**Kick-off: four-axis SCARA robot for the hire fleet**

Our customer hires out benchtop assembly cells by the month. They need a small SCARA with a bare tool shaft, onto which hirers clamp their own tools. Hirers program badly and hit the ends of travel. We plan 600 a year.

**Work**
- Reach 350 mm, stroke 150 mm, payload 3 kg.
- Parts lie 180 to 350 mm from the main axis, over 200° of the front.
- The shaft's end must come down to 20 mm above the bench.
- Speeds: both arm joints 600°/s, lift 1,000 mm/s, tool rotation 1,020°/s. Pressing force 150 N.
- Repeatability ±0.02 mm.

**Fits**
- Bench plates have M8 threads on 135 × 120 mm. The foot may cover 200 × 160 mm.
- A shelf hangs 1 m above the bench.
- One person carries it: 18 kg at most.
- Tools clamp on a 14 mm h7 shaft, 20 mm long.
- The existing separate controller stays. It has four 200 V servo outputs, 500 W in total, with resolver inputs and 24 V inputs and outputs.
- Ten user signals (15-way D-sub) and two 4 mm air lines run from the rear to the outer arm.

**Hard use**
- A full-speed run into any end of travel with 3 kg must break no structural part. Wear parts may be renewed.
- The tool must not drop when power fails.
- Indoors. No grease on the work.
- Protective bonding to IEC 60204-1.

**Cost**
€4,000 to build, without controller.

**Means**
We have a general machine shop with sheet-metal work, painting and assembly. Foundries, plastics moulders, extruders, forges, platers and the usual motion-component distributors are within reach.

## Design

The two arm joints turn about vertical axes, so gravity asks no torque of them. They need torque to accelerate, stiffness against tilt, and a safe way to be stopped. Only the lift's motor works against weight. The hard cases are 3 kg swung at full speed with the shaft fully down, and the same load driven into a stop.

**Sharing out the reach**

Two equal links of 175 mm would be the obvious split. With 225 and 125 mm, the payload's inertia about the elbow falls from 3 × 0.175² = 0.092 to 3 × 0.125² = 0.047 kg m², so a smaller elbow drive will do. Folded to 140°, the tool is still only 152 mm from the shoulder, inside the 180 mm asked. The shoulder turns ±115°, which covers 230°.

The controller's 500 W becomes 200 W at the shoulder and 100 W each for elbow, lift and roll.

- **Shoulder:** 0.64 N m × 50 × 0.7 = 22 N m, and 5,000 rpm / 50 = 600°/s. I estimate 1.08 kg m² for the loaded arm with its rotor. The 56 N m peak therefore gives 52 rad/s², and full speed comes in 0.2 s.
- **Elbow:** 0.32 × 50 × 0.7 = 11 N m, 33 N m at peak, for about 0.13 kg m².

Strain-wave reducers with built-in crossed rollers give both joints no backlash and a bearing that takes tilt. Planetary gearboxes cost less, but their backlash at 350 mm would use up the ±0.02 mm.

The shoulder motor hangs inside the base, which keeps the foot small. The elbow motor stands on its own axis. Both fill the bores of their reducers, so no cable can pass through the joints. Hollow joints would need two more belts and side motors. I run one conduit in an arch from base to elbow instead, and pay for it in twist.

**Three motors on a short arm**

I could lift the whole arm on a column, but that moves some 9 kg of arm as well as the payload. A sliding quill adds less than 1 kg. A combined screw-and-spline shaft would do lift and roll in one piece, but it is a costly special item. The cost aim settles it: a stock 12 × 12 mm ball screw stands beside a stock 14 mm ball spline, and a milled aluminium plate joins them.

- **Lift:** 0.32 N m × 2π / 12 mm × 0.9 = 150 N, and 5,000 rpm × 12 mm = 1,000 mm/s. Payload and carriage weigh about 36 N. The motor has a spring-applied brake, because a 12 mm lead runs back under load.
- **Roll:** a belt turns a hollow steel sleeve round the quill, which drives a hollow 30:1 reducer. That gives at least 6 N m, and 5,100 rpm / 30 = 1,020°/s. A compact 3 kg tool of 100 mm radius has only 0.015 kg m².

If the quill stood straight ahead of the elbow, the roll motor would land 7 mm from the elbow's axis, on top of the elbow motor, and the lift motor would overlap it by 3 mm. I set the quill 55 mm to one side. Screw, lift motor and roll motor then stand in one row. Their bodies are 15 mm clear of the elbow motor and their connector boxes 4.5 mm, and the outer arm becomes an L.

The quill's guide is sized by the swing. With both joints at full speed, 3 kg pull 3 × (0.225 × 10.5² + 0.125 × 21²) = 240 N. With the lift down and the payload's centre at the shaft's end, that acts 233 mm below the middle of the spline nut, so the nut sees 56 N m. An elbow crash brings about 130 N m, so I take a long nut of 24 × 72 mm, good for about 147 N m. The reducer's own crossed rollers carry the nose flange that holds this nut.

**Being driven into the stops**

The loaded arm and its rotor hold ½ × 1.08 × 10.5² = 60 J. A block on the base and a lug under the shoulder housing each carry a urethane pad at both ends, so two pads always meet in series. I estimate 14 kN with the motor still pushing. At 53.6 mm radius that is 750 N m. The eight M3 screws that hold the arm grip by friction for about 8 × 4 kN × 0.15 × 42 mm = 200 N m, so two hardened 8 mm dowels lead the stop torque into the arm. Each takes 6.9 kN, or 137 MPa in shear. Block and lug each stand on one 6 mm dowel and two M6 screws: 14 kN is 495 MPa on that dowel alone, and the tipping load on the screws has yet to be worked out.

At the elbow, two acetal pins slide in steel bushes with one urethane spring between them, across a 24 mm rib of the inner arm. The outer arm brings about 7 J. The spring takes 355 N × 9 mm + ½ × 89 N/mm × 9² = 6.8 J, within 12.8 mm of travel. With the motor still pushing, the pin goes in by about 12 mm. That leaves 0.8 mm on an estimated energy, so a stiffer spring or a longer pin has to be worked out. The lift has a urethane ring 3 mm past each end of its stroke.

**Making the pieces**

- **Inner arm and outer chassis:** sand-cast A356, machined on the seats. Dies for die casting would fall on only 600 sets a year, and milling from solid would turn about half of the metal into chips. The inner arm has a 10 mm skin and 10 mm walls, open below. The hanging load bends it with under 5 MPa, so the section serves stiffness.
- **Base:** a hollow 6063 extrusion with the feet drawn on, sawn to 165 mm and milled. Two laser-cut steel panels close it and give access to the plugs.
- **Plates, flanges and housings:** 6061, turned or milled, except the two sliding motor plates, which are laser-cut steel. Seats that must line up are cut in one set-up.
- **Hubs and sleeve:** C45 steel, for the keyway, the driving flats and the bearing seats.
- **Cover:** moulded ABS. It needs inside pads and a lip round the connector opening, which a thermoformed shell would need as added pieces.

Motors, reducers, screw, spline, bearings, belts and sensors are bought. O-rings and lip seals close the grease rooms. The screw's and the quill's bearings are matched preloaded pairs, so neither has end play.

**Cables and assembly**

The bundle of 12.5 mm fills 71 % of the conduit's 14.8 mm bore. Both ends clamp conduit and wires together, so they twist as one. All but the earth lead, which is bolted, unplugs inside the base. Earth leads reach base, rear panel and chassis, and serrated washers bond the user panel.

The shoulder drive goes into the base as a unit. The outer arm is built on the bench: reducers first, with the sleeve in the roll's, then the sleeve's pulley and belt, the roll motor, the screw unit, the lift motor, and the quill from below. Each motor pulley has no lower flange, so it slides into a belt that is already in place. Housing, inner arm and outer arm then stack from above. The elbow motor is lowered in after them, its coupling and wave generator passing through a 44 mm bore, and comes out the same way for service. User panel and cover close the arm.

**Check against the memo**

- Reach 350 mm and stroke 150 mm: met, 225 + 125 mm, and 156 mm between the dampers. Work area: met, from 152 mm (180 asked) and over 230° (200° asked).
- Shaft's end above the bench: met, 16 mm at the bottom of the stroke (20 asked).
- Payload and speeds: met by calculation, with the payload's centre at the shaft's end. With it 30 mm lower, an elbow crash reaches the spline nut's 147 N m, so hirers must be given a limit. 150 N: met for short presses, as the motor peaks at three times its rating; a held press can take all of that rating, so its heating is to be tested. At the lift's peak the belt pulls 84 N against 70 N of total pretension, so its slack side goes loose. The peak must be held below 0.8 N m or each span set above 42 N; tooth jump is to be tested.
- Repeatability: to be tested.
- Bench holes and foot: met, holes on 135 × 120 mm, foot about 170 × 140 mm (200 × 160 allowed); above the bench, the cable gland stands 44 mm out from the rear panel. Tool shaft: met, 14 mm h7 and 24 mm free (20 asked).
- Height: the conduit is the highest point, at about 860 mm with the arm turned fully aside. Estimated, to be tested.
- Mass: about 15 kg estimated, to be weighed.
- Controller, signals and air: met; four motors with resolvers take 200 + 3 × 100 = 500 W, and ten wires and two 4 mm tubes reach the outer arm.
- Crash: missed at the roll, whose travel has no stop; to be tested at the other three axes. The lift's stop force on collar and screw bearings must first be calculated. Shoulder pads are renewed afterwards, and spline and reducers inspected. An elbow crash with the lift down puts about 125 N m on the roll's crossed rollers, rated for 124 N m running; they should dent only near 490.
- Power failure: missed if the lift's belt has broken; the brake itself is to be tested. It sits on the motor, so a broken belt would let the tool down. Before release, a spring-applied brake must act on the ball screw instead, with a belt-break switch that cuts its current; its place under the cover and the drop before it grips have to be worked out.
- Grease: missed at the quill, to be tested elsewhere; no bellows covers the quill above the work. The spline's grease film comes out there at every stroke, so a bellows must be fitted before release. If its folded length calls for a longer quill, the base must grow as much, because only 16 − 3 = 13 mm are left under the shaft at the lower damper, and the elbow crash must be worked out again with the longer lever.
- Bonding: missed at the inner arm, the nose flange and the quill, to be tested elsewhere. The inner arm has no earth lead and relies on contact through the preloaded crossed rollers. Greased rollers are no dependable earth path, so before release it must get a flexible lead from the base, whose path clear of the shoulder's stops has to be worked out and whose life over ±115° has to be tested. Nose flange and quill, too, meet earth only through greased balls and rollers; they need a sliding contact, still to be designed.
- Cost: not costed; quotes must be set against the €4,000 before release. Sand castings, the extruded base, separate stock screw and spline, and three 100 W motors of one frame size serve it.

Two more weak spots remain. The bundle may twist by 200° over 1.16 m, or 172°/m, close to the 180°/m usual for robot cable; I rely on the bundle being loose, and a life test must show it. The roll has no hard stop, so a programming error can wind up a hirer's hoses. It turns 360° each way, more than a fixed pin and a lug allow, so a stop with loose rings between the two, and its cushion, have to be worked out. The model doesn't have these changes yet: it still shows the brake on the lift motor, and it lacks the belt-break switch, the bellows, the inner arm's earth lead, the sliding contact for nose and quill, the elbow stop's stiffer spring or longer pin, and a hard stop for the roll.

design.py (build123d, millimetres) builds the pieces and their assembly, and ends with product, the parts list, where each made piece names the folder of its shop programs. Its other words: bodies: what moves as one, the first standing still; joins: how the copies of a body hold; joints: a tree, each at 0 in the pose drawn; stops: copies that meet at the end of a range; couples: gears, screws, belts and cables; order: each copy with the way it comes from, and how far; show: about six seconds of the product at work; stands: false if it is held, hung or bolted down; mounted: what a wall, door or bench holds; yearly: how many are made in a year; spec: the ratings, loads, sizes and flows of such a product; drives: what moves each axis; tools: tool points with their payload; unit: two parts of one bought reducer or screw; harnesses: wires and cables with their ends, holds and runs, cut to length. Part 1 of 4:

FILE: design.py
"""Four-axis tabletop SCARA: 350 mm reach, 150 mm stroke, 3 kg payload."""
import functools
import math
from collections import namedtuple

from build123d import *


UP, DOWN, FRONT, REAR, LEFT, RIGHT = (0, 0, 1), (0, 0, -1), (-1, 0, 0), (1, 0, 0), (0, -1, 0), (0, 1, 0)
STANDING = (Align.CENTER, Align.CENTER, Align.MIN)
HANGING = (Align.CENTER, Align.CENTER, Align.MAX)

# A set of like holes: mouths, direction, size, depth, "drill", "tap" or "ream", and a counterbore (diameter, depth).
Holes = namedtuple("Holes", "spots way d depth kind blind recess pitch", defaults=("drill", False, None, None))
# A bored seat: centre, diameter, the heights of its mouth and of its floor.
Seat = namedtuple("Seat", "centre d mouth floor")
Servo = namedtuple("Servo", "square pilot pilot_h circle bolt angles flange_t stator shaft shaft_l key end_screw o_ring")
Reducer = namedtuple("Reducer", "d spline_d outer_circle outer_holes inner_circle tooth_d spline_h h flange_t cam_d bore oldham_d flats hollow",
                     defaults=(False,))
Pulley = namedtuple("Pulley", "teeth hub_d flange_d press")
Bulkhead = namedtuple("Bulkhead", "hexagon thread out")


def tan(degrees):
    return math.tan(math.radians(degrees))


def polar(radius, degrees, centre=(0, 0)):
    return (centre[0] + radius * math.cos(math.radians(degrees)), centre[1] + radius * math.sin(math.radians(degrees)))


def circle_of(diameter, angles, centre=(0, 0)):
    return [polar(diameter / 2, angle, centre) for angle in angles]


def shifted(spots, by):
    return [(x + by[0], y + by[1]) for x, y in spots]


def level(spots, z):
    return [(x, y, z) for x, y in spots]


# ---------------------------------------------------------------- Shop standards
PITCH = {3: 0.5, 4: 0.7, 5: 0.8, 6: 1.0}  # ISO metric coarse
CLEAR = {3: 3.4, 4: 4.5, 5: 5.5, 6: 6.6}
CAP_HEAD = {3: (5.5, 2.5), 4: (7, 3), 5: (8.5, 4), 6: (10, 5)}  # ISO 4762: head, key
DRILL_POINT = 140
LEAD_IN = 0.5
PILOT_PLAY = 0.04
JOURNAL_PRESS = 0.01  # k5; bearing seats are H7
DOWEL_FIT = 0.02  # reamers for m6 dowels
DOWEL_TIGHT, DOWEL_FREE = 4 - DOWEL_FIT, 4 + DOWEL_FIT
SHEET = 2
CAST_DRAFT, POCKET_DRAFT, CAST_FILLET = 1.2, 1.5, 3
DIAGONALS = (45, 135, 225, 315)

# ---------------------------------------------------------------- Axes
LINK_1, LINK_2, QUILL_OFFSET = 225, 125, 55
ELBOW_POSE = math.degrees(math.asin(QUILL_OFFSET / LINK_2))
SHOULDER_RANGE, ELBOW_RANGE, ROLL_RANGE, STROKE = 115, 140, 360, 150
LIFT_POSE = 100  # above the lower end of the stroke
SHOULDER_OVERTRAVEL, LIFT_OVERTRAVEL = 2.5, 3  # from each end of the range to its stop
ARM_RATIO, ROLL_RATIO, SCREW_LEAD = 50, 30, 12

# ---------------------------------------------------------------- Servos and strain-wave reducers
SERVO_200 = Servo(square=60, pilot=50, pilot_h=3, circle=70, bolt=5, angles=DIAGONALS, flange_t=7, stator=64,
                  shaft=11, shaft_l=30, key=4, end_screw=4, o_ring=52)
SERVO_100 = Servo(square=40, pilot=30, pilot_h=2.5, circle=46, bolt=4, angles=(45, 225), flange_t=5, stator=56,
                  shaft=8, shaft_l=25, key=2, end_screw=3, o_ring=34)
RESOLVER_L, BRAKE_L, SHAFT_SHOULDER, TAIL_D = 18, 26, 4, 6
KEY_L, KEY_FROM, FLAT_DEPTH, END_THREAD = 14, 5.5, 0.5, 9
MOTOR_CORD, MOTOR_GROOVE_W, MOTOR_GROOVE_H = 1, 1.5, 0.8  # an O-ring under each motor that closes a grease room
MOTOR_BOLTS = circle_of(SERVO_100.circle, SERVO_100.angles)
TERMINAL_W, TERMINAL_D, TERMINAL_Z, TERMINAL_H = 26, 10.5, 30, 16
POWER_Y, RESOLVER_Y = -7.1, 5.6  # Micro-Fit 2x3 and 2x4 sockets
BRAKE_Y, BRAKE_SOCKET_H, BRAKE_SOCKET_D = -7, 9, 8  # JST XH 2 socket
SIZE_20 = Reducer(d=90, spline_d=70, outer_circle=84, outer_holes=12, inner_circle=62, tooth_d=51, spline_h=8.5,
                  h=28.5, flange_t=3, cam_d=38, bore=20, oldham_d=31, flats=24)
SIZE_17 = Reducer(d=80, spline_d=60, outer_circle=74, outer_holes=12, inner_circle=54, tooth_d=44, spline_h=6.5,
                  h=26.5, flange_t=3, cam_d=32, bore=16, oldham_d=27, flats=20)
ROLL_GEAR = SIZE_17._replace(bore=22, oldham_d=28, flats=23, hollow=True)  # the quill and its sleeve pass through the cam
OUTPUT_ANGLES = (0, 60, 90, 120, 180, 240, 270, 300)
SPLINE_ANGLES = tuple(angle + 22.5 for angle in range(0, 360, 45))
SPLINE_CORD, HAT_CORD, OIL_SEAL_W, OIL_SEAL_H = 0.8, 1.5, 3.5, 2.5
ROLLER_RIDGE, RING_STEP, RING_THREAD, HAT_THREAD, HAT_RIM = 3.5, 0.5, 8, 11, 6
CAM_FACE, CAM_NECK, CAM_END_PLAY, HUB_FLANGE_T = 1, 1.5, 0.1, 4
OLDHAM_T, OLDHAM_DOG_W, OLDHAM_DOG_H, OLDHAM_PLAY = 2, 5, 2.5, 0.03
OLDHAM_FLOAT = 0.15  # each cam centres itself in its mesh; the pilots add up to 0.1 at most

# Ball bearings: bore, outside, width and the inner ring's shoulder
BEARING_6704, BEARING_6804 = (20, 27, 4, 22.4), (20, 32, 7, 23.8)
BEARING_7000, BEARING_7901 = (10, 26, 8, 15), (12, 24, 6, 16)  # matched pairs, back to back: clamping the rings sets the preload

# ---------------------------------------------------------------- Base
BASE_FRONT, BASE_REAR, BASE_W, BASE_ROOT_W, FOOT_W = -45, 120, 100, 104, 140
FOOT_CHAMFER, ROOT_CHAMFER = 2, 1.3
BASE_H, FOOT_T, BASE_WALL, BASE_ROOF, BASE_CORNER = 180, 14, 12, 14, 10
BASE_SECTION = [(FOOT_W / 2, 0), (FOOT_W / 2, FOOT_T - FOOT_CHAMFER), (FOOT_W / 2 - FOOT_CHAMFER, FOOT_T),
                (BASE_ROOT_W / 2 + ROOT_CHAMFER, FOOT_T), (BASE_ROOT_W / 2, FOOT_T + ROOT_CHAMFER), (BASE_W / 2, BASE_H)]
WINDOW_FRONT, WINDOW_REAR, WINDOW_W, WINDOW_R = -42, 43, 66, 7
BASE_GLAND, GLAND_THREAD, GLAND_PITCH = (100, 0), 25, 1.5
BUFFER_AT, BUFFER_D, BUFFER_CHAMFER = (60, 0), 16, 1.2
# Shoulder stop: a block on the base and a lug under the housing, each on two screws and a hardened dowel, with a pad on both ends.
# Two pads in series stop the loaded arm
STOP_R, STOP_W, STOP_BLEND, STOP_SCREW_ANGLE, STOP_DOWEL_D, STOP_DOWEL_L = 55, 17, 4.2, 9, 6, 20
PAD_W, PAD_L, PAD_H, PAD_R, PAD_Z, BUFFER_H, STOP_LUG_H = 16, 15, 18, 53.6, 14.5, 33, 20
PAD_ANGLE = (180 - SHOULDER_RANGE - SHOULDER_OVERTRAVEL) / 2
STOP_SCREWS = circle_of(2 * STOP_R, (-STOP_SCREW_ANGLE, STOP_SCREW_ANGLE))
BUFFER_BOLT_HOLES = Holes(level(STOP_SCREWS, BUFFER_H), DOWN, CLEAR[6], BUFFER_H, recess=(10.5, 6.5))
BUFFER_DOWEL_HOLE = Holes(level([BUFFER_AT], 0), UP, STOP_DOWEL_D + DOWEL_FIT, STOP_DOWEL_L / 2 + 1, "ream", True)
STOP_LUG_BOLT_HOLES = BUFFER_BOLT_HOLES._replace(spots=level(STOP_SCREWS, STOP_LUG_H), depth=STOP_LUG_H)
STOP_LUG_DOWEL = (STOP_R + 3, 0)
STOP_LUG_DOWEL_HOLE = BUFFER_DOWEL_HOLE._replace(spots=level([STOP_LUG_DOWEL], 0))
PLATE_SCREWS = [(x, y) for x in (-34, 34) for y in (-39, 39)]
PLATE_DOWELS = [(0, -42), (0, 42)]
END_SCREW_INSET = 20  # the upper screws pass below the motor plate's
END_SCREWS = [(y, z) for y in (-44, 44) for z in (END_SCREW_INSET, BASE_H - END_SCREW_INSET)]
SINK_D = 7  # small countersunk heads, flush with the end panels
FOOT_HOLES = Holes(level([(x, y) for x in (-30, 105) for y in (-60, 60)], 0), UP, 9, FOOT_T)  # M8 bench bolts
BASE_PLATE_TAPS = Holes(level(PLATE_SCREWS, BASE_H), DOWN, 6, 12.5, "tap", True)
BASE_DOWEL_HOLES = Holes(level(PLATE_DOWELS, BASE_H), DOWN, DOWEL_TIGHT, 7, "ream", True)
BASE_BUFFER_TAPS = Holes(level(STOP_SCREWS, BASE_H), DOWN, 6, BASE_ROOF, "tap")
BASE_BUFFER_DOWEL = Holes(level([BUFFER_AT], BASE_H), DOWN, STOP_DOWEL_D - DOWEL_FIT, STOP_DOWEL_L / 2, "ream", True)
BASE_GLAND_TAP = Holes(level([BASE_GLAND], BASE_H), DOWN, GLAND_THREAD, BASE_ROOF, "tap", pitch=GLAND_PITCH)
BASE_BOND_TAP = Holes(level([BASE_GLAND], 0), UP, 4, BASE_WALL, "tap")
BASE_FRONT_TAPS = Holes([(BASE_FRONT, y, z) for y, z in END_SCREWS], REAR, 4, 10, "tap", True, (5.5, 1))
BASE_REAR_TAPS = Holes([(BASE_REAR, y, z) for y, z in END_SCREWS], FRONT, 4, 10, "tap", True, (5.5, 1))
BASE_EARTH_TAP = Holes([(BASE_REAR, 66, 6)], FRONT, 4, 10, "tap", True)  # the user's earth terminal

# ---------------------------------------------------------------- Panel fittings
GLAND_D, GLAND_NOSE, GLAND_H, GLAND_TAIL = 39, 23, 43.5, 10
CONDUIT_D, CONDUIT_BORE = 20.2, 14.8
CONDUIT_L, CONDUIT_Z, GLAND_THROAT, GLAND_SEAT = 1100, 14.5, 16, 19
CABLE_D, CABLE_OUT, CABLE_THREAD = 23, 55, 32
DSUB_PITCH, DSUB_CUTOUT, DSUB_DEPTH = 33.3, (27.3, 10.3), 8  # D-sub shell size A, 15 ways
JACK_D, JACK_H = 5.3, 5
SMALL_AIR, LARGE_AIR = Bulkhead(hexagon=10, thread=8, out=4), Bulkhead(hexagon=14, thread=12, out=16)
AIR_TUBE, AIR_BORE, AIR_HEAD = 4, 2.5, 4
AIR_IN, AIR_NUT_H, GLAND_NUT_H, LUG_T, LOCK_WASHER_T = 12, 3.5, 5, 0.8, 0.5
CLAMP_BUSH_D, CLAMP_BUSH_BORE, CLAMP_BUSH_H = GLAND_SEAT + 0.3, 12.8, 14  # it closes to 12.3 on a bundle of 12.5
REAR_BONDS, STUD_HOLE, STUD_L, KNURL = [(29, 78), (-29, 48), (0, 70)], 4, 8, 0.04  # the rear panel's flush earth studs
PANEL_OFF = 100  # the earth leads reach the rear panel this far behind the base
TIE_MOUNT_W, TIE_MOUNT_H, TIE_Z, TIE_WAY = 12.5, 3.5, 62, (-0.6, 0, 0.8)
TIE_MOUNTS = [(48, -1), (48, 1), (-10, 1)]  # x, and which side wall
REAR_CABLE, REAR_DSUB, REAR_SMALL_AIR, REAR_LARGE_AIR = (0, 36), (26.5, 125), (-22, 124), (-28, 104)  # y, z

# ---------------------------------------------------------------- Shoulder motor plate
PLATE_FRONT, PLATE_REAR, PLATE_W, PLATE_T, PLATE_CORNER, PLATE_BOSS_D, PLATE_H = -44.5, 44.5, 96, 12, 10, 76, 24
SPLINE_SEAT = Seat((0, 0), SIZE_20.spline_d, PLATE_H, PLATE_H - 2)
MOTOR_SEAT = Seat((0, 0), SERVO_200.pilot, 0, SPLINE_SEAT.floor)
SENSOR_D, SENSOR_PITCH, SENSOR_L, SENSOR_GAP = 5, 0.5, 45, 0.8  # the M5 plug screws onto the thread behind the locknut
SHOULDER_SENSOR = polar(SIZE_20.outer_circle / 2, 150)
PLATE_BOLT_HOLES = Holes(level(PLATE_SCREWS, PLATE_T), DOWN, CLEAR[6], PLATE_T, recess=(11, 7))
PLATE_DOWEL_HOLES = Holes(level(PLATE_DOWELS, PLATE_T), DOWN, DOWEL_FREE, PLATE_T, "ream")
PLATE_SENSOR_TAP = Holes(level([SHOULDER_SENSOR], PLATE_T), DOWN, SENSOR_D, PLATE_T, "tap", pitch=SENSOR_PITCH)
PLATE_SPLINE_HOLES = Holes(level(circle_of(SIZE_20.inner_circle, SPLINE_ANGLES), 0), UP, CLEAR[3], SPLINE_SEAT.floor,
                           recess=(6, 6.5))
PLATE_MOTOR_TAPS = Holes(level(circle_of(SERVO_200.circle, SERVO_200.angles), 0), UP, 5, 8, "tap", True)
SHOULDER_Z = BASE_H + SPLINE_SEAT.floor

# ---------------------------------------------------------------- Shoulder housing (z = 0 under the arm)
HOUSING_D = 128
HOUSING_H, HOUSING_WEB, SPIGOT_D, SPIGOT_H = 22, 5.5, 64, 3
# Two hardened dowels in the thick rim lead the whole stop torque into the arm
ARM_DOWEL_D, ARM_DOWEL_L = 8, 24
ARM_DOWELS = circle_of((SIZE_20.d + HOUSING_D) / 2, (135, 225))
SHOULDER_BOLTS = circle_of(SIZE_20.outer_circle, OUTPUT_ANGLES)
HOUSING_PROFILE = [(0, SPIGOT_H), ((SPIGOT_D - PILOT_PLAY) / 2, SPIGOT_H, LEAD_IN), ((SPIGOT_D - PILOT_PLAY) / 2, 0),
                   (HOUSING_D / 2, 0, LEAD_IN), (HOUSING_D / 2, -HOUSING_H, LEAD_IN), (SIZE_20.d / 2, -HOUSING_H, LEAD_IN),
                   (SIZE_20.d / 2, -HOUSING_WEB), (0, -HOUSING_WEB)]
HOUSING_BOLT_HOLES = Holes(level(SHOULDER_BOLTS, 0), DOWN, CLEAR[3], HOUSING_WEB)
HOUSING_DOWEL_HOLES = Holes(level(ARM_DOWELS, 0), DOWN, ARM_DOWEL_D - DOWEL_FIT, ARM_DOWEL_L / 2, "ream", True)
HOUSING_STOP_TAPS = Holes([(-x, y, -HOUSING_H) for x, y in STOP_SCREWS], UP, 6, 14, "tap", True)
HOUSING_STOP_DOWEL = BASE_BUFFER_DOWEL._replace(spots=[(-STOP_LUG_DOWEL[0], 0, -HOUSING_H)], way=UP)
ARM_Z = SHOULDER_Z + SIZE_20.h + HOUSING_WEB

# ---------------------------------------------------------------- Inner arm (z = 0 at its underside)
ARM_W = 100
ARM_T, ARM_WALL, ARM_RIB, ARM_POCKET_R, ARM_CUP_D = 35, 10, 24, 10, 58
ELBOW = (-LINK_1, 0)
PIN_X, PIN_D, PIN_OUT = -LINK_1 + 100, 10, 13
# Elbow stops: the two pins slide in bushes, against one urethane spring of 89 N/mm that lies between them, preloaded to 355 N.
# At full speed with 3 kg the nose's neck pushes a pin in by 9 of its 12.8 mm; with the motor still driving by 12, at 1.4 kN.
# The pins lie low, where their push works against the payload's tilt of the roll's bearing
PIN_Z, PIN_PLAY, PIN_HEAD_D, PIN_HEAD_T, PIN_PEG_L = 12, 0.1, 14, 3, 3
BUSH_THREAD, BUSH_PITCH, BUSH_SHANK, BUSH_RELIEF_D, BUSH_RELIEF_W = 16, 1.5, 10.5, 13.7, 2.5
BUSH_HEAD_D, BUSH_HEAD_T, BUSH_SUNK, BUSH_SLOT_W, BUSH_SLOT_H = 19, 2.5, 3.5, 3, 1.5
STOP_SPRING_D, STOP_SPRING_BORE, STOP_SPRING_FREE = 12.5, 3.5, 70
PIN_TIP, PIN_BACK = BUSH_SUNK + PIN_OUT, -BUSH_SHANK - PIN_HEAD_T
STOP_SPRING_L = ARM_W - 2 * (BUSH_SUNK - PIN_BACK)
PIN_PROFILE = [(0, PIN_TIP), ((PIN_D - PIN_PLAY) / 2, PIN_TIP, 0.3), ((PIN_D - PIN_PLAY) / 2, -BUSH_SHANK),
               (PIN_HEAD_D / 2, -BUSH_SHANK, 0.3), (PIN_HEAD_D / 2, PIN_BACK, LEAD_IN), ((STOP_SPRING_BORE - PIN_PLAY) / 2, PIN_BACK),
               ((STOP_SPRING_BORE - PIN_PLAY) / 2, PIN_BACK - PIN_PEG_L, LEAD_IN), (0, PIN_BACK - PIN_PEG_L)]
BUSH_PROFILE = [(PIN_D / 2, BUSH_HEAD_T, 0.3), (BUSH_HEAD_D / 2, BUSH_HEAD_T, 0.3), (BUSH_HEAD_D / 2, 0), (BUSH_THREAD / 2, 0),
                (BUSH_THREAD / 2, -BUSH_SHANK, 1), (PIN_D / 2, -BUSH_SHANK, 0.3)]
ARM_POCKETS = [(-LINK_1 + ARM_W / 2, PIN_X - ARM_RIB / 2), (PIN_X + ARM_RIB / 2, -ARM_W / 2)]
ARM_SPIGOT_SEAT = Seat((0, 0), SPIGOT_D, 0, SPIGOT_H + 1)
ARM_REDUCER_SEAT = Seat(ELBOW, SIZE_17.d, ARM_T, ARM_T - 2)
ELBOW_BOLTS = circle_of(SIZE_17.outer_circle, OUTPUT_ANGLES, ELBOW)
ARM_SHOULDER_HOLES = Holes(level(SHOULDER_BOLTS, ARM_T), DOWN, CLEAR[3], ARM_T, recess=(6, 4.5))  # 0.5 over the heads
ARM_ELBOW_HOLES = Holes(level(ELBOW_BOLTS, 0), UP, CLEAR[3], ARM_REDUCER_SEAT.floor, recess=(6.5, 12))
ARM_DOWEL_HOLES = Holes(level(ARM_DOWELS, 0), UP, ARM_DOWEL_D + DOWEL_FIT, ARM_DOWEL_L / 2 + 1, "ream", True)
ARM_BUSH_TAPS = [Holes([(PIN_X, side * ARM_W / 2, PIN_Z)], (0, -side, 0), BUSH_THREAD, BUSH_SUNK + BUSH_SHANK + 2 * BUSH_PITCH, "tap", True,
                       (BUSH_HEAD_D + 1, BUSH_SUNK), BUSH_PITCH) for side in (1, -1)]
ARM_SPRING_BORES = [Holes(tap.spots, tap.way, BUSH_THREAD - BUSH_PITCH, ARM_W / 2) for tap in ARM_BUSH_TAPS]
ELBOW_Z = ARM_Z + ARM_REDUCER_SEAT.floor + SIZE_17.h

# ---------------------------------------------------------------- Elbow motor flange (z = 0 under the chassis)
FLANGE_D, FLANGE_T, FLANGE_SPIGOT, FLANGE_RECESS, FLANGE_BORE = 84, 12, 63, 1.5, 44  # the bore passes the wave generator
FLANGE_BOLTS = circle_of(SIZE_17.outer_circle, range(0, 360, 60))
ELBOW_SENSOR, FLANGE_DOWEL, ELBOW_TARGET = circle_of(SIZE_17.outer_circle, (90, 160, 60))
FLANGE_PROFILE = [(FLANGE_BORE / 2, SPIGOT_H, LEAD_IN), ((FLANGE_SPIGOT - PILOT_PLAY) / 2, SPIGOT_H, LEAD_IN),
                  ((FLANGE_SPIGOT - PILOT_PLAY) / 2, 0), (FLANGE_D / 2, 0, LEAD_IN), (FLANGE_D / 2, -FLANGE_T, LEAD_IN),
                  (SIZE_17.spline_d / 2, -FLANGE_T, 0.3), (SIZE_17.spline_d / 2, FLANGE_RECESS - FLANGE_T),
                  (FLANGE_BORE / 2, FLANGE_RECESS - FLANGE_T)]
FLANGE_WEB = SPIGOT_H + FLANGE_T - FLANGE_RECESS
FLANGE_TAPS = Holes(level(FLANGE_BOLTS, 0), DOWN, 4, FLANGE_T, "tap")
FLANGE_SENSOR_HOLE = Holes(level([ELBOW_SENSOR], 0), DOWN, CLEAR[5], FLANGE_T)
FLANGE_DOWEL_HOLE = Holes(level([FLANGE_DOWEL], 0), DOWN, DOWEL_TIGHT, FLANGE_T, "ream")
FLANGE_SPLINE_HOLES = Holes(level(circle_of(SIZE_17.inner_circle, SPLINE_ANGLES), SPIGOT_H), DOWN, CLEAR[3], FLANGE_WEB,
                            recess=(6, 9))
MOTOR_PLATE_SCREWS = circle_of(SIZE_17.inner_circle, (0, 180))
FLANGE_PLATE_TAPS = Holes(level(MOTOR_PLATE_SCREWS, SPIGOT_H), DOWN, 4, 9, "tap", True)
CHASSIS_Z = ELBOW_Z + FLANGE_T - FLANGE_RECESS

# Elbow motor plate (z = 0 on the flange)
MOTOR_PLATE_D, MOTOR_PLATE_W, MOTOR_PLATE_T, MOTOR_PLATE_SPIGOT = 62, 47, 9.5, 5
MOTOR_PLATE_PILOT = FLANGE_BORE - PILOT_PLAY
MOTOR_PLATE_PROFILE = [(SERVO_100.pilot / 2, MOTOR_PLATE_T, LEAD_IN), (MOTOR_PLATE_D / 2, MOTOR_PLATE_T, LEAD_IN), (MOTOR_PLATE_D / 2, 0, LEAD_IN),
                       (MOTOR_PLATE_PILOT / 2, 0), (MOTOR_PLATE_PILOT / 2, -MOTOR_PLATE_SPIGOT, LEAD_IN),
                       (SERVO_100.pilot / 2, -MOTOR_PLATE_SPIGOT, 0.3)]
MOTOR_PLATE_GROOVE_Z, MOTOR_PLATE_O_RING = -2.2, FLANGE_BORE - 2 * MOTOR_CORD
MOTOR_PLATE_HOLES = Holes(level(MOTOR_PLATE_SCREWS, MOTOR_PLATE_T), DOWN, CLEAR[4], MOTOR_PLATE_T)
MOTOR_PLATE_TAPS = Holes(level(MOTOR_BOLTS, MOTOR_PLATE_T), DOWN, 4, 6.1, "tap", True)

# ---------------------------------------------------------------- Outer arm (origin on the elbow axis, under the chassis)
ELBOW_R, NOSE_R = 50, 37
NOSE_FLANGE_D = ROLL_GEAR.d
QUILL = (-math.sqrt(LINK_2 ** 2 - QUILL_OFFSET ** 2), -QUILL_OFFSET)
SCREW_SPAN, LIFT_SPAN, ROLL_SPAN = 37, 51, 132  # quill to screw; belts 174-3M and 372-3M
SCREW = (QUILL[0] + SCREW_SPAN, QUILL[1])
LIFT_MOTOR = (SCREW[0] + LIFT_SPAN, QUILL[1])
ROLL_MOTOR = (QUILL[0] + ROLL_SPAN, QUILL[1])

# Chassis
CHASSIS_H, CHASSIS_FLOOR, CHASSIS_BAND, CHASSIS_WALL = 35, 10, 14, 7
RIM_INSET, RIM_SHIFT = 3.1, 0.3  # the side screw draws the cover onto the flat side; the play lies on the other sides
CHANNEL_W, QUILL_WELL_R, BOSS_R, RIM_CORNER = 44, 31, 6, 4.2
RIM_HEEL_R = 2  # clears the cove in the cover's square corner
SLIDE_W, SLIDE_L, SLIDE_T, SLIDE_TRAVEL = 44, 67, 5, 3
SLIDE_NOTCH = (-8, 24)  # lets the elbow motor's plate pass
SLIDE_SLOTS = [(-17, 28), (-17, -28), (13, -28)]
SLIDE_SCREWS = shifted(SLIDE_SLOTS, LIFT_MOTOR) + shifted([(-x, y) for x, y in SLIDE_SLOTS], ROLL_MOTOR)
SLIDE_MOTOR_TAPS = Holes(level(circle_of(SERVO_100.circle, DIAGONALS), SLIDE_T), DOWN, 4, SLIDE_T, "tap")
SUPPORT_SHIFT = 8  # the screw support's foot stands back from the roll's home sensor
SUPPORT_DOWELS = [(SUPPORT_SHIFT, y) for y in (-28, 28)]
SUPPORT_SCREWS = [spot for x in (-10, 10) for spot in shifted(SUPPORT_DOWELS, (x, 0))]
POSTS = [polar(39, 43), polar(39, 137), (-37, -16), (37, -16)]
CHASSIS_BOND = polar(39.5, 24)
ROLL_SENSOR, ROLL_TARGET = circle_of(ROLL_GEAR.outer_circle, (49, 0), QUILL)
SIDE_SCREW_X, SIDE_SCREW_Z = -1, 22
CHASSIS_ELBOW_SEAT = Seat((0, 0), FLANGE_SPIGOT, 0, CHASSIS_FLOOR + 1)
CHASSIS_SPLINE_SEAT = Seat(QUILL, ROLL_GEAR.spline_d, 0, 1.5)
CHASSIS_BEARING_SEAT = Seat(QUILL, BEARING_6804[1], CHASSIS_SPLINE_SEAT.floor, CHASSIS_SPLINE_SEAT.floor + BEARING_6804[2])
CHASSIS_SLEEVE_BORE = 28
SENSOR_WELL_D, SENSOR_WELL_Z = 13.5, CHASSIS_FLOOR - 1  # room for a box spanner on the elbow sensor's nut
CHASSIS_FLANGE_HOLES = Holes(level(FLANGE_BOLTS, CHASSIS_FLOOR), DOWN, CLEAR[4], CHASSIS_FLOOR, recess=(8, 1))
CHASSIS_DOWEL_HOLE = Holes(level([FLANGE_DOWEL], 0), UP, DOWEL_FREE, CHASSIS_FLOOR, "ream")
CHASSIS_ELBOW_SENSOR_TAP = Holes(level([ELBOW_SENSOR], SENSOR_WELL_Z), DOWN, SENSOR_D, SENSOR_WELL_Z, "tap", pitch=SENSOR_PITCH)
CHASSIS_ROLL_SENSOR_TAP = Holes(level([ROLL_SENSOR], 0), UP, SENSOR_D, CHASSIS_H, "tap", recess=(6, 25), pitch=SENSOR_PITCH)
CHASSIS_SPLINE_HOLES = Holes(level(circle_of(ROLL_GEAR.inner_circle, SPLINE_ANGLES, QUILL), CHASSIS_FLOOR), DOWN, CLEAR[3],
                             CHASSIS_FLOOR - CHASSIS_SPLINE_SEAT.floor, recess=(6, 4))
CHASSIS_RIM_TAPS = Holes(level(SLIDE_SCREWS + shifted(SUPPORT_SCREWS, SCREW) + POSTS + [CHASSIS_BOND], CHASSIS_H), DOWN,
                         4, 10, "tap", True)
CHASSIS_SUPPORT_DOWELS = Holes(level(shifted(SUPPORT_DOWELS, SCREW), CHASSIS_H), DOWN, DOWEL_TIGHT, 7, "ream", True)
CHASSIS_SIDE_TAP = Holes([(SIDE_SCREW_X, QUILL[1] - NOSE_R + RIM_INSET - RIM_SHIFT, SIDE_SCREW_Z)], RIGHT, 4, 13, "tap")

# Cover
COVER_WALL, COVER_Z, CREASE_Z, DECK_Z, ROOF_Z = 2.5, CHASSIS_BAND + 0.8, 110, 162, 297
SKIRT_DRAFT, ELBOW_DRAFT, NOSE_DRAFT, ROOF_SLOPE = 0.6, 3, 4.5, 5
DECK_EDGE_R, ROOF_R, ROOF_FRONT, TOWER_REAR, HIP_X = 2, 10, QUILL[0] - 21, -48, -88
WINDOW = [(-30, -37), (30, -37), (30, 16.5), (13.5, 34), (-13.5, 34), (-30, 16.5)]
LIP_W, LIP_H, LIP_ROOT_R, COVER_BOSS_D, COVE_R = 1.5, 2.5, 0.6, 9, 1.5
COVER_FILLET = COVER_WALL / 2  # in the corners between walls, the tower's root and the crook of the L among them
COVER_SCREWS = [(-34, 0), (34, 0)]
SIDE_SCREW_Y = QUILL[1] - NOSE_R + (SIDE_SCREW_Z - COVER_Z) * tan(SKIRT_DRAFT)
COVER_SIDE_HOLE = Holes([(SIDE_SCREW_X, QUILL[1] - NOSE_R, SIDE_SCREW_Z)], RIGHT, 5, COVER_WALL + 1)

# User panel
PANEL_R, PANEL_EDGE, POST_AF, DRIVER_NOTCH = 43.5, -40, 7, 9
PANEL_Z = DECK_Z - COVER_WALL - LIP_H - SHEET
TOP_GLAND, TOP_DSUB, TOP_SMALL_AIR, TOP_LARGE_AIR = (-10, -12), (0, 25), (20.5, 6), (20.5, -28)
PRESS_NUT_HOLE, PRESS_NUT_D, PRESS_NUT_H = 6, 8, 3.8  # for the cover screws

# ---------------------------------------------------------------- Belt stages, HTD 3M, set to 35 N a span
BELT_PITCH, BELT_W, BELT_BACK, BELT_TOOTH, CORD_LINE = 3, 9, 1.2, 1.1, 0.38
LIFT_PULLEY = Pulley(teeth=24, hub_d=18, flange_d=26, press=0.055)
ROLL_PULLEY = Pulley(teeth=36, hub_d=29, flange_d=38, press=0.07)
PULLEY_Z, PULLEY_FACE, PULLEY_FLANGE_T = 12, 11, 1
TOOTH_LEAD_IN = 1  # a motor's pulley is open below and slides into its belt, which the driven pulley's two flanges guide
MOTOR_FACE_Z = CHASSIS_H + SLIDE_T
PULLEY_H = MOTOR_FACE_Z - SHAFT_SHOULDER - PULLEY_Z  # keyed pulleys are drawn against their shoulders by an end screw
PULLEY_WASHER_D, PULLEY_WASHER_T, PULLEY_SINK_D = 12, 3, 6.72  # ISO 10642 M3
PULLEY_RECESS_D, PULLEY_RECESS = PULLEY_WASHER_D + 1, MOTOR_FACE_Z - SERVO_100.shaft_l - PULLEY_Z - 0.5
SLEEVE_PULLEY_H, SET_SCREW_Z, SET_SCREW_L = 32, 27.5, 5  # its set screw stands above the chassis rim
GROOVE_R, GROOVE_DEPTH, GROOVE_FLANK, TOOTH_TIP_R = 0.91, 1.28, 15, 0.26  # HTD 3M groove

# ---------------------------------------------------------------- Roll unit (heights from the chassis, the nose's from the top of its flange)
HAT_Z = CHASSIS_SPLINE_SEAT.floor - ROLL_GEAR.h
# A wave spring under the lower bearing holds the sleeve up against the cam's thrust
WAVE_D, WAVE_BORE, WAVE_T, WAVE_H, WAVES = 26.6, 23, 0.35, 1.5, 3
NOSE_WEB, NOSE_HUB_D, NOSE_HUB_H, NOSE_BOSS_D, NOSE_BOSS_H = 8, 42, 61, 36, 11
NOSE_RIM_T, NOSE_STEP_D = 5, 67  # the screw heads lie in the step, and pass over the inner arm
NOSE_SPIGOT_D, NOSE_SPIGOT_H = ROLL_GEAR.outer_circle - 2 * HAT_RIM - PILOT_PLAY, 1.5
NOSE_BEARING_Z = NOSE_BOSS_H - BEARING_6704[2]
NOSE_GROOVE_Z, NOSE_SPRING_Z = NOSE_BEARING_Z + BEARING_6704[2] / 2, NOSE_BEARING_Z - WAVE_H
NECK_D, NECK_TOP, NECK_BOTTOM, NECK_FILLET = 30, -NOSE_WEB, -48, 3  # it meets the stop pins 1.4 degrees past the elbow's range
SPLINE_NUT_D, SPLINE_NUT_L, SPLINE_FLANGE_D, SPLINE_FLANGE_T, SPLINE_CIRCLE = 24, 72, 43, 6.5, 33
NOSE_PROFILE = [(BEARING_6704[1] / 2, NOSE_BOSS_H, 0.3), (NOSE_BOSS_D / 2, NOSE_BOSS_H, LEAD_IN), (NOSE_BOSS_D / 2, NOSE_SPIGOT_H),
                (NOSE_SPIGOT_D / 2, NOSE_SPIGOT_H, 0.3), (NOSE_SPIGOT_D / 2, 0), (NOSE_FLANGE_D / 2, 0, 0.3),
                (NOSE_FLANGE_D / 2, -NOSE_RIM_T, 0.3), (NOSE_STEP_D / 2, -NOSE_RIM_T), (NOSE_STEP_D / 2, -NOSE_WEB, LEAD_IN),
                (NOSE_HUB_D / 2, -NOSE_WEB), (NOSE_HUB_D / 2, -NOSE_HUB_H, LEAD_IN),
                (SPLINE_NUT_D / 2, -NOSE_HUB_H, LEAD_IN), (SPLINE_NUT_D / 2, NOSE_SPRING_Z), (BEARING_6704[1] / 2, NOSE_SPRING_Z)]
NOSE_BOLTS = circle_of(ROLL_GEAR.outer_circle, range(0, 360, 360 // ROLL_GEAR.outer_holes))
NOSE_BOLT_HOLES = Holes(level(NOSE_BOLTS, 0), DOWN, CLEAR[3], NOSE_RIM_T)
NOSE_NUT_TAPS = Holes(level(circle_of(SPLINE_CIRCLE, DIAGONALS), -NOSE_HUB_H), UP, 4, 9, "tap", True)
SLEEVE_D, SLEEVE_BORE, SLEEVE_FLAT_L = BEARING_6804[0] + JOURNAL_PRESS, 15, 8
SLEEVE_BODY = ROLL_GEAR.bore - 2 * OLDHAM_FLOAT
SLEEVE_END, SLEEVE_SHOULDER, SLEEVE_TOP = HAT_Z + NOSE_BEARING_Z, HAT_Z + NOSE_BOSS_H, PULLEY_Z + SLEEVE_PULLEY_H
CAM_Z = CHASSIS_SPLINE_SEAT.floor - ROLL_GEAR.spline_h
SLEEVE_COLLAR_TOP = CAM_Z - OLDHAM_T
SLEEVE_COLLAR_Z = SLEEVE_COLLAR_TOP - HUB_FLANGE_T
SLEEVE_PROFILE = [(SLEEVE_BORE / 2, SLEEVE_TOP, 0.3), (SLEEVE_D / 2, SLEEVE_TOP, LEAD_IN), (SLEEVE_D / 2, CHASSIS_BEARING_SEAT.mouth),
                  (SLEEVE_BODY / 2, CHASSIS_BEARING_SEAT.mouth), (SLEEVE_BODY / 2, SLEEVE_COLLAR_TOP),
                  (ROLL_GEAR.oldham_d / 2, SLEEVE_COLLAR_TOP, 0.3), (ROLL_GEAR.oldham_d / 2, SLEEVE_COLLAR_Z),
                  (SLEEVE_BODY / 2, SLEEVE_COLLAR_Z), (SLEEVE_BODY / 2, SLEEVE_SHOULDER), (SLEEVE_D / 2, SLEEVE_SHOULDER),
                  (SLEEVE_D / 2, SLEEVE_END, LEAD_IN), (SLEEVE_BORE / 2, SLEEVE_END, 0.3)]

# ---------------------------------------------------------------- Lift
CAP_D, CAP_BORE, CAP_T, CAP_NIP = 42, 21.5, 3, 0.2  # the outer rings stand proud, so that the cap clamps them
SCREW_CAP_D, SCREW_CAP_BORE = 44, 17  # the screw's cap is also the seat of the lower damper
SCREW_D, SCREW_COLLAR, SCREW_BALL_R, SCREW_OVERRUN, LOCKNUT_H = 12, 14, 1.2, 6, 6
SCREW_BEARING_Z = PULLEY_Z + PULLEY_H + LOCKNUT_H  # the locknut is the pulley's shoulder
SCREW_THREAD_Z = PULLEY_Z + PULLEY_H + 0.3
SUPPORT_W, SUPPORT_L, SUPPORT_T, SUPPORT_BOSS_D, SUPPORT_BLEND = 30, 67, 8, 42, 6
SUPPORT_H = SCREW_BEARING_Z + 2 * BEARING_7000[2] - CHASSIS_H - CAP_NIP
SUPPORT_SEAT = Seat((0, 0), BEARING_7000[1], SUPPORT_H, SUPPORT_H + CAP_NIP - 2 * BEARING_7000[2])
SUPPORT_BORE = 23
CAP_SCREWS, SCREW_CAP_SCREWS = circle_of(33, DIAGONALS), circle_of(35, DIAGONALS)
SUPPORT_BOLT_HOLES = Holes(level(SUPPORT_SCREWS, SUPPORT_T), DOWN, CLEAR[4], SUPPORT_T)
SUPPORT_DOWEL_HOLES = Holes(level(SUPPORT_DOWELS, SUPPORT_T), DOWN, DOWEL_FREE, SUPPORT_T, "ream")
SUPPORT_CAP_TAPS = Holes(level(SCREW_CAP_SCREWS, SUPPORT_H), DOWN, 3, 7, "tap", True)
BALL_NUT_D, BALL_NUT_L, BALL_FLANGE_D, BALL_FLANGE_W, BALL_FLANGE_T, NUT_RECESS = 24, 36, 41, 28, 8, 4.2
BALL_NUT_SCREWS = circle_of(32, (30, 150, 210, 330))
DAMPER_D, DAMPER_BORE, DAMPER_H = 28, 15, 8
LIFT_PLATE_W, LIFT_PLATE_T, LIFT_PLATE_BORE = 40, 16, 20
LIFT_BEARING_SEAT = Seat((0, 0), BEARING_7901[1], LIFT_PLATE_T, LIFT_PLATE_T + CAP_NIP - 2 * BEARING_7901[2])
LIFT_NUT_SEAT = Seat((SCREW_SPAN, 0), BALL_NUT_D, 0, LIFT_PLATE_T)
LIFT_CAP_TAPS = Holes(level(CAP_SCREWS, LIFT_PLATE_T), DOWN, 3, 7, "tap", True)
LIFT_NUT_TAPS = Holes(level(shifted(BALL_NUT_SCREWS, LIFT_NUT_SEAT.centre), 0), UP, 4, 10, "tap", True)
SCREW_CAP_Z, QUILL_CAP_Z = CHASSIS_H + SUPPORT_H + CAP_NIP, LIFT_PLATE_T + CAP_NIP
NUT_STOP = SCREW_CAP_Z + CAP_T + DAMPER_H
FREE_DOWN, FREE_UP = LIFT_POSE + LIFT_OVERTRAVEL, STROKE - LIFT_POSE + LIFT_OVERTRAVEL
NUT_Z = NUT_STOP + FREE_DOWN
SCREW_TOP = NUT_Z + FREE_UP + BALL_NUT_L + SCREW_OVERRUN
LIFT_PLATE_Z = NUT_Z + BALL_FLANGE_T

# Quill: a hollow ball spline shaft with a 14 h7 tool end
QUILL_D, QUILL_BORE, QUILL_L, QUILL_JOURNAL, BALL_R = 14, 7, 394, 20, 1.4
TOOL_Z = LIFT_PLATE_Z + LIFT_BEARING_SEAT.floor + QUILL_JOURNAL - QUILL_L
COLLAR_D, COLLAR_T, COLLAR_SLIT, COLLAR_SCREW_X, COLLAR_SEAT_Y = 32, 11, 1.5, 11, 6.5
COLLAR_Z = HAT_Z - NOSE_HUB_H - SPLINE_FLANGE_T - FREE_UP - DAMPER_H - COLLAR_T  # its damper meets the spline nut, which turns with it
TOOL_END = COLLAR_Z - TOOL_Z
CIRCLIP_D, CIRCLIP_GROOVE, CIRCLIP_T = 17.6, 13.4, 1  # DIN 471, 14 x 1
COLLAR_PROFILE = [(QUILL_D / 2, COLLAR_T, 0.3), (COLLAR_D / 2, COLLAR_T, LEAD_IN), (COLLAR_D / 2, 0, LEAD_IN), (QUILL_D / 2, 0, 0.3)]
COLLAR_HOLE = Holes([(COLLAR_SCREW_X, COLLAR_D / 2, COLLAR_T / 2)], LEFT, CLEAR[4], COLLAR_D / 2,
                    recess=(8, COLLAR_D / 2 - COLLAR_SEAT_Y))
COLLAR_TAP = Holes([(COLLAR_SCREW_X, 0, COLLAR_T / 2)], LEFT, 4, 14, "tap")


# ================================================================ Features
def chamfered(corners):
    """The points of a closed profile; a third number chamfers that corner."""
    points = []
    for before, corner, after in zip(corners[-1:] + corners[:-1], corners, corners[1:] + corners[:1]):
        if len(corner) == 2:
            points.append(tuple(corner))
            continue
        for other in (before, after):
            share = corner[2] / math.dist(other[:2], corner[:2])
            points.append((corner[0] + (other[0] - corner[0]) * share, corner[1] + (other[1] - corner[1]) * share))
    return points


def profile(corners, plane=Plane.XZ):
    with BuildSketch(plane) as sketch:
        with BuildLine():
            Polyline(*chamfered(list(corners)), close=True)
        make_face()
    return sketch.sketch


def turn(corners, mode=Mode.ADD):
    """Revolves a profile of (radius, z) about the z axis."""
    revolve(profile(corners), Axis.Z, mode=mode)


def hexagon(across_flats, z, height, mode=Mode.ADD):
    with BuildSketch(Plane.XY.offset(z)) as sketch:
        RegularPolygon(across_flats / 2, 6, major_radius=False)
    extrude(sketch.sketch, height, mode=mode)


def pitch_of(holes):
    return holes.pitch or PITCH[holes.d]


def pilot_of(holes):
    """Diameter and full depth of the drill that goes before a tap or a reamer."""
    if holes.kind == "tap":
        return holes.d - pitch_of(holes), holes.depth + 3 * pitch_of(holes) * holes.blind
    if holes.kind == "ream":
        return round(holes.d - 0.2, 1), holes.depth + 1.5 * holes.blind
    return holes.d, holes.depth


def cut_holes(*sets):
    for holes in sets:
        drill_d, drill_depth = pilot_of(holes)
        outline = [(0, -0.1), (holes.d / 2, -0.1)]
        if holes.recess:
            recess_d, recess_depth = holes.recess
            outline = [(0, -CAST_FILLET), (recess_d / 2, -CAST_FILLET), (recess_d / 2, recess_depth), (holes.d / 2, recess_depth)]
        if holes.blind:
            outline += [(holes.d / 2, holes.depth), (drill_d / 2, holes.depth), (drill_d / 2, drill_depth),
                        (0, drill_depth + drill_d / 2 / tan(DRILL_POINT / 2))]
        else:
            outline += [(holes.d / 2, holes.depth + 0.1), (0, holes.depth + 0.1)]
        cutter = revolve(profile(outline), Axis.Z, mode=Mode.PRIVATE)
        with Locations(*[Plane(spot, z_dir=holes.way) for spot in holes.spots]):
            add(cutter, mode=Mode.SUBTRACT)


def cut_seats(*seats):
    for seat in seats:
        inward = math.copysign(LEAD_IN, seat.floor - seat.mouth)
        outline = [(0, seat.mouth), (seat.d / 2 + LEAD_IN, seat.mouth), (seat.d / 2, seat.mouth + inward),
                   (seat.d / 2, seat.floor), (0, seat.floor)]
        cutter = revolve(profile(outline), Axis.Z, mode=Mode.PRIVATE)
        with Locations(seat.centre):
            add(cutter, mode=Mode.SUBTRACT)


def cut_motor_groove(servo, face, inward):
    inside, floor = servo.o_ring / 2, face + inward * MOTOR_GROOVE_H
    turn([(inside, face), (inside + MOTOR_GROOVE_W, face), (inside + MOTOR_GROOVE_W, floor), (inside, floor)], Mode.SUBTRACT)


def cut_radial_groove(diameter, middle, outward):
    """An O-ring groove in a bore (outward 1) or on a spigot (outward -1)."""
    face, floor = diameter / 2, diameter / 2 + outward * MOTOR_GROOVE_H
    low, high = middle - MOTOR_GROOVE_W / 2, middle + MOTOR_GROOVE_W / 2
    turn([(face, low), (floor, low), (floor, high), (face, high)], Mode.SUBTRACT)


def sharp_corners(sketch):
    """The vertices at which a sketch's outline has a kink."""
    corners = []
    for vertex in sketch.vertices():
        ways = [edge % end for edge in sketch.edges() for end in (0, 1) if (edge @ end - Vector(vertex)).length < 1e-4]
        if len(ways) == 2 and ways[0].cross(ways[1]).length > 0.02:
            corners.append(vertex)
    return corners

def sharp_edges(part, hollow):
    """The edges at which a solid's faces meet in a valley (hollow) or in a ridge."""
    normals = {}
    for face in part.faces():
        for edge in face.edges().filter_by(lambda edge: edge.length > 0.01):
            normals.setdefault(edge, []).append(face.normal_at(edge @ 0.5))
    return ShapeList(edge for edge, pair in normals.items()
                     if pair[0].get_angle(pair[-1]) > 30 and part.is_inside(edge @ 0.5 + (pair[0] - pair[-1]) * 0.1) == hollow)


def cast_pocket(mouth, depth):
    """The sand that forms a pocket: drafted from its mouth, filleted at its floor; a negative depth goes down."""
    with BuildPart() as pocket:
        extrude(mouth if depth > 0 else [-face for face in mouth.faces()], abs(depth), taper=POCKET_DRAFT)
        fillet(pocket.edges().group_by(Axis.Z)[-1 if depth > 0 else 0], CAST_FILLET)
    return pocket.part


# ================================================================ Base and shoulder
def base_hollow():
    with BuildSketch() as sketch:
        with Locations((0, BASE_WALL)):
            RectangleRounded(BASE_W - 2 * BASE_WALL, BASE_H - BASE_WALL - BASE_ROOF, BASE_CORNER, align=(Align.CENTER, Align.MIN))
    return sketch.sketch


def base_outline():
    with BuildSketch() as sketch:
        Polygon(*BASE_SECTION, *[(-y, z) for y, z in reversed(BASE_SECTION)], align=None)
    return sketch.sketch


def base_window():
    with BuildSketch(Plane.XY.offset(BASE_H)) as sketch:
        with Locations((WINDOW_FRONT, 0)):
            RectangleRounded(WINDOW_REAR - WINDOW_FRONT, WINDOW_W, WINDOW_R, align=(Align.MIN, Align.CENTER))
    return sketch.sketch


def make_base():
    """A length of hollow extrusion with a foot along each side."""
    with BuildPart() as base:
        with BuildSketch(Plane.YZ.offset(BASE_FRONT)):
            add(base_outline())
            add(base_hollow(), mode=Mode.SUBTRACT)
        extrude(amount=BASE_REAR - BASE_FRONT)
        extrude(base_window(), -BASE_ROOF - 2, mode=Mode.SUBTRACT)
        cut_holes(FOOT_HOLES, BASE_PLATE_TAPS, BASE_DOWEL_HOLES, BASE_BUFFER_TAPS, BASE_BUFFER_DOWEL, BASE_GLAND_TAP, BASE_BOND_TAP,
                  BASE_FRONT_TAPS, BASE_REAR_TAPS, BASE_EARTH_TAP)
    return base.part


def end_panel_outline(fittings):
    with BuildSketch() as sketch:
        with Locations((0, 1)):
            RectangleRounded(BASE_W, BASE_H - 1, 1, align=(Align.CENTER, Align.MIN))
        if fittings:
            for spot, thread in ((REAR_CABLE, CABLE_THREAD), (REAR_SMALL_AIR, SMALL_AIR.thread), (REAR_LARGE_AIR, LARGE_AIR.thread)):
                with Locations(spot):
                    Circle(thread / 2 + 0.2, mode=Mode.SUBTRACT)
            with Locations(REAR_DSUB):
                add(dsub_cutout(), rotation=90, mode=Mode.SUBTRACT)
            with Locations(*REAR_BONDS):
                Circle(STUD_HOLE / 2, mode=Mode.SUBTRACT)
    return sketch.sketch


def dsub_cutout():
    with BuildSketch() as sketch:
        RectangleRounded(*DSUB_CUTOUT, 0.5)
        with GridLocations(DSUB_PITCH, 0, 2, 1):
            Circle(1.6)
    return sketch.sketch


def end_panel(fittings):
    with BuildPart() as panel:
        extrude(end_panel_outline(fittings), SHEET)
        with Locations(*level(END_SCREWS, SHEET)):
            CounterSinkHole(CLEAR[4] / 2, SINK_D / 2, counter_sink_angle=90)
    return panel.part


def make_front_panel():
    return end_panel(fittings=False)


def make_rear_panel():
    return end_panel(fittings=True)


def shoulder_plate_outline():
    with BuildSketch() as sketch:
        with Locations((PLATE_FRONT, 0)):
            RectangleRounded(PLATE_REAR - PLATE_FRONT, PLATE_W, PLATE_CORNER, align=(Align.MIN, Align.CENTER))
    return sketch.sketch


def make_shoulder_plate():
    """Carries the motor below and the circular spline above."""
    with BuildPart() as plate:
        extrude(shoulder_plate_outline(), PLATE_T)
        Cylinder(PLATE_BOSS_D / 2, PLATE_H, align=STANDING)
        cut_seats(SPLINE_SEAT, MOTOR_SEAT)
        cut_motor_groove(SERVO_200, 0, 1)
        cut_holes(PLATE_BOLT_HOLES, PLATE_DOWEL_HOLES, PLATE_SENSOR_TAP, PLATE_SPLINE_HOLES, PLATE_MOTOR_TAPS)
    return plate.part


def make_shoulder_housing():
    """A bell over the reducer: it turns with the arm, holds the grease in and carries the stop lug."""
    with BuildPart() as housing:
        turn(HOUSING_PROFILE)
        cut_holes(HOUSING_BOLT_HOLES, HOUSING_DOWEL_HOLES, HOUSING_STOP_TAPS, HOUSING_STOP_DOWEL)
    return housing.part


def stop_outline(boss):
    """An arc about the shoulder axis; its ends lie one pad's length behind the radial planes in which the pads meet."""
    apex = (PAD_L / math.sin(math.radians(PAD_ANGLE)), 0)
    with BuildSketch() as sketch:
        Circle(STOP_R + STOP_W / 2)
        Circle(STOP_R - STOP_W / 2, mode=Mode.SUBTRACT)
        Polygon(apex, polar(STOP_R, -PAD_ANGLE, apex), polar(STOP_R, PAD_ANGLE, apex), align=None, mode=Mode.INTERSECT)
        if boss:
            with Locations(BUFFER_AT):
                Circle(BUFFER_D / 2)
            fillet(ShapeList(sharp_corners(sketch.sketch_local)).sort_by(Axis.X)[-2:], STOP_BLEND)
    return sketch.sketch


def make_shoulder_buffer():
    with BuildPart() as buffer:
        extrude(stop_outline(boss=True), BUFFER_H)
        chamfer(buffer.edges().group_by(Axis.Z)[-1], BUFFER_CHAMFER)
        cut_holes(BUFFER_BOLT_HOLES, BUFFER_DOWEL_HOLE)
    return buffer.part


def make_stop_lug():
    with BuildPart() as lug:
        extrude(stop_outline(boss=False), STOP_LUG_H)
        cut_holes(STOP_LUG_BOLT_HOLES, STOP_LUG_DOWEL_HOLE)
    return lug.part


# A direct drive: servo, reducer, and the distance from the motor's face to the circular spline's.
SHOULDER_DRIVE, ELBOW_DRIVE = (SERVO_200, SIZE_20, SPLINE_SEAT.floor), (SERVO_100, SIZE_17, FLANGE_WEB + MOTOR_PLATE_T)
HUB_FACE = CAM_FACE - OLDHAM_T


def hub_top(reducer):
    return reducer.spline_h + CAM_END_PLAY


def hub_profile(servo, reducer, web):
    top, bottom, back = hub_top(reducer), SHAFT_SHOULDER - web, HUB_FACE - HUB_FLANGE_T
    bore, body, flange = servo.shaft / 2, reducer.bore / 2 - OLDHAM_FLOAT, reducer.oldham_d / 2
    return [(bore, top, 0.3), (body, top, LEAD_IN), (body, HUB_FACE), (flange, HUB_FACE, 0.3),
            (flange, back, 0.3), (body, back), (body, bottom, LEAD_IN), (bore, bottom, 0.3)]


def keyway_reach(servo):
    return servo.shaft / 2 + 0.4 * servo.key + 0.2  # DIN 6885


def hub(servo, reducer, web):
    """Keyed to the motor shaft; its two flats drive the wave generator's Oldham ring. z = 0 is the circular spline's face."""
    with BuildPart() as part:
        turn(hub_profile(servo, reducer, web))
        Box(keyway_reach(servo), servo.key, 2 * servo.shaft_l, align=(Align.MIN, Align.CENTER, Align.CENTER), mode=Mode.SUBTRACT)
        Box(reducer.d, reducer.flats, 2 * servo.shaft_l, mode=Mode.INTERSECT)
    return part.part


def make_shoulder_hub():
    return hub(*SHOULDER_DRIVE)


def make_elbow_hub():
    return hub(*ELBOW_DRIVE)


def ring(outside, bore, height):
    with BuildPart() as part:
        Cylinder(outside / 2, height, align=STANDING)
        Hole(bore / 2)
    return part.part


def make_shoulder_hub_washer():
    return ring(SIZE_20.bore + 6, CLEAR[SERVO_200.end_screw], SHEET)


def make_elbow_hub_washer():
    return ring(SIZE_17.bore + 6, CLEAR[SERVO_100.end_screw], SHEET)


# ================================================================ Inner arm and elbow
def arm_outline(z=ARM_T):
    with BuildSketch(Plane.XY.offset(z)) as sketch:
        with Locations((-LINK_1 / 2, 0)):
            SlotCenterToCenter(LINK_1, ARM_W + 2 * (z - ARM_T) * tan(CAST_DRAFT))
    return sketch.sketch


def arm_mouths(stock=0):
    """The openings underneath: two cups and two pockets, with a rib between the stop pins."""
    grown = 2 * stock * tan(POCKET_DRAFT)
    with BuildSketch(Plane.XY.offset(-stock)) as mouths:
        with Locations((0, 0), ELBOW):
            Circle((ARM_CUP_D + grown) / 2)
        for start, end in ARM_POCKETS:
            with Locations(((start + end) / 2, 0)):
                RectangleRounded(end - start + grown, ARM_W - 2 * ARM_WALL + grown, ARM_POCKET_R + grown / 2)
    return mouths.sketch


def arm_casting(stock=0):
    """The arm as cast, with stock on both faces."""
    with BuildPart() as casting:
        extrude(-arm_outline(ARM_T + stock).face(), ARM_T + 2 * stock, taper=CAST_DRAFT)
        add(cast_pocket(arm_mouths(stock), ARM_T - ARM_WALL + stock), mode=Mode.SUBTRACT)
    return casting.part


def make_inner_arm():
    with BuildPart() as arm:
        add(arm_casting())
        cut_seats(ARM_SPIGOT_SEAT, ARM_REDUCER_SEAT)
        cut_holes(ARM_SHOULDER_HOLES, ARM_ELBOW_HOLES, ARM_DOWEL_HOLES, *ARM_BUSH_TAPS, *ARM_SPRING_BORES)
    return arm.part


def make_stop_pin():
    """The elbow stop's plunger; the spring sits on its peg and holds its head against the bush. z = 0 is the bush's seat."""
    with BuildPart() as pin:
        turn(PIN_PROFILE)
    return pin.part


def make_stop_bush():
    """Guides a stop pin; screwing it home preloads the spring."""
    with BuildPart() as bush:
        turn(BUSH_PROFILE)
        turn([(BUSH_RELIEF_D / 2, 0), (BUSH_THREAD, 0), (BUSH_THREAD, -BUSH_RELIEF_W), (BUSH_RELIEF_D / 2, -BUSH_RELIEF_W)], Mode.SUBTRACT)
        with Locations((0, 0, BUSH_HEAD_T)):
            Box(BUSH_HEAD_D, BUSH_SLOT_W, BUSH_SLOT_H, align=HANGING, mode=Mode.SUBTRACT)
    return bush.part


def make_elbow_flange():
    with BuildPart() as flange:
        turn(FLANGE_PROFILE)
        cut_holes(FLANGE_TAPS, FLANGE_SENSOR_HOLE, FLANGE_DOWEL_HOLE, FLANGE_SPLINE_HOLES, FLANGE_PLATE_TAPS)
    return flange.part


def make_elbow_motor_plate():
    """Closes the elbow's grease room; it lifts out with the motor and the wave generator."""
    with BuildPart() as plate:
        turn(MOTOR_PLATE_PROFILE)
        Box(FLANGE_D, MOTOR_PLATE_W, 3 * MOTOR_PLATE_T, mode=Mode.INTERSECT)
        cut_radial_groove(MOTOR_PLATE_PILOT, MOTOR_PLATE_GROOVE_Z, -1)
        cut_motor_groove(SERVO_100, MOTOR_PLATE_T, -1)
        cut_holes(MOTOR_PLATE_HOLES, MOTOR_PLATE_TAPS)
    return plate.part


# ================================================================ Outer arm
def outer_arm_outline(inset, z, inside_r=0, heel_r=0):
    """The L-shaped plan of the outer arm, drawn in by inset."""
    elbow_r, nose_r = ELBOW_R - inset, NOSE_R - inset
    with BuildSketch(Plane.XY.offset(z)) as sketch:
        with BuildLine():
            ThreePointArc((elbow_r, 0), (0, elbow_r), (-elbow_r, 0))
            Polyline((-elbow_r, 0), (-elbow_r, QUILL[1] + nose_r), polar(nose_r, 90, QUILL))
            ThreePointArc(*[polar(nose_r, angle, QUILL) for angle in (90, 180, 270)])
            Polyline(polar(nose_r, 270, QUILL), (elbow_r, QUILL[1] - nose_r), (elbow_r, 0))
        make_face()
        if inside_r:
            fillet(sketch.vertices().sort_by_distance((-elbow_r, QUILL[1] + nose_r))[0], inside_r)
        if heel_r:
            fillet(sketch.vertices().sort_by_distance((elbow_r, QUILL[1] - nose_r))[0], heel_r)
    return sketch.sketch


def chassis_rim(z, stock=0):
    return Pos(0, -RIM_SHIFT) * outer_arm_outline(RIM_INSET - stock, z, RIM_CORNER - stock, RIM_HEEL_R + stock)
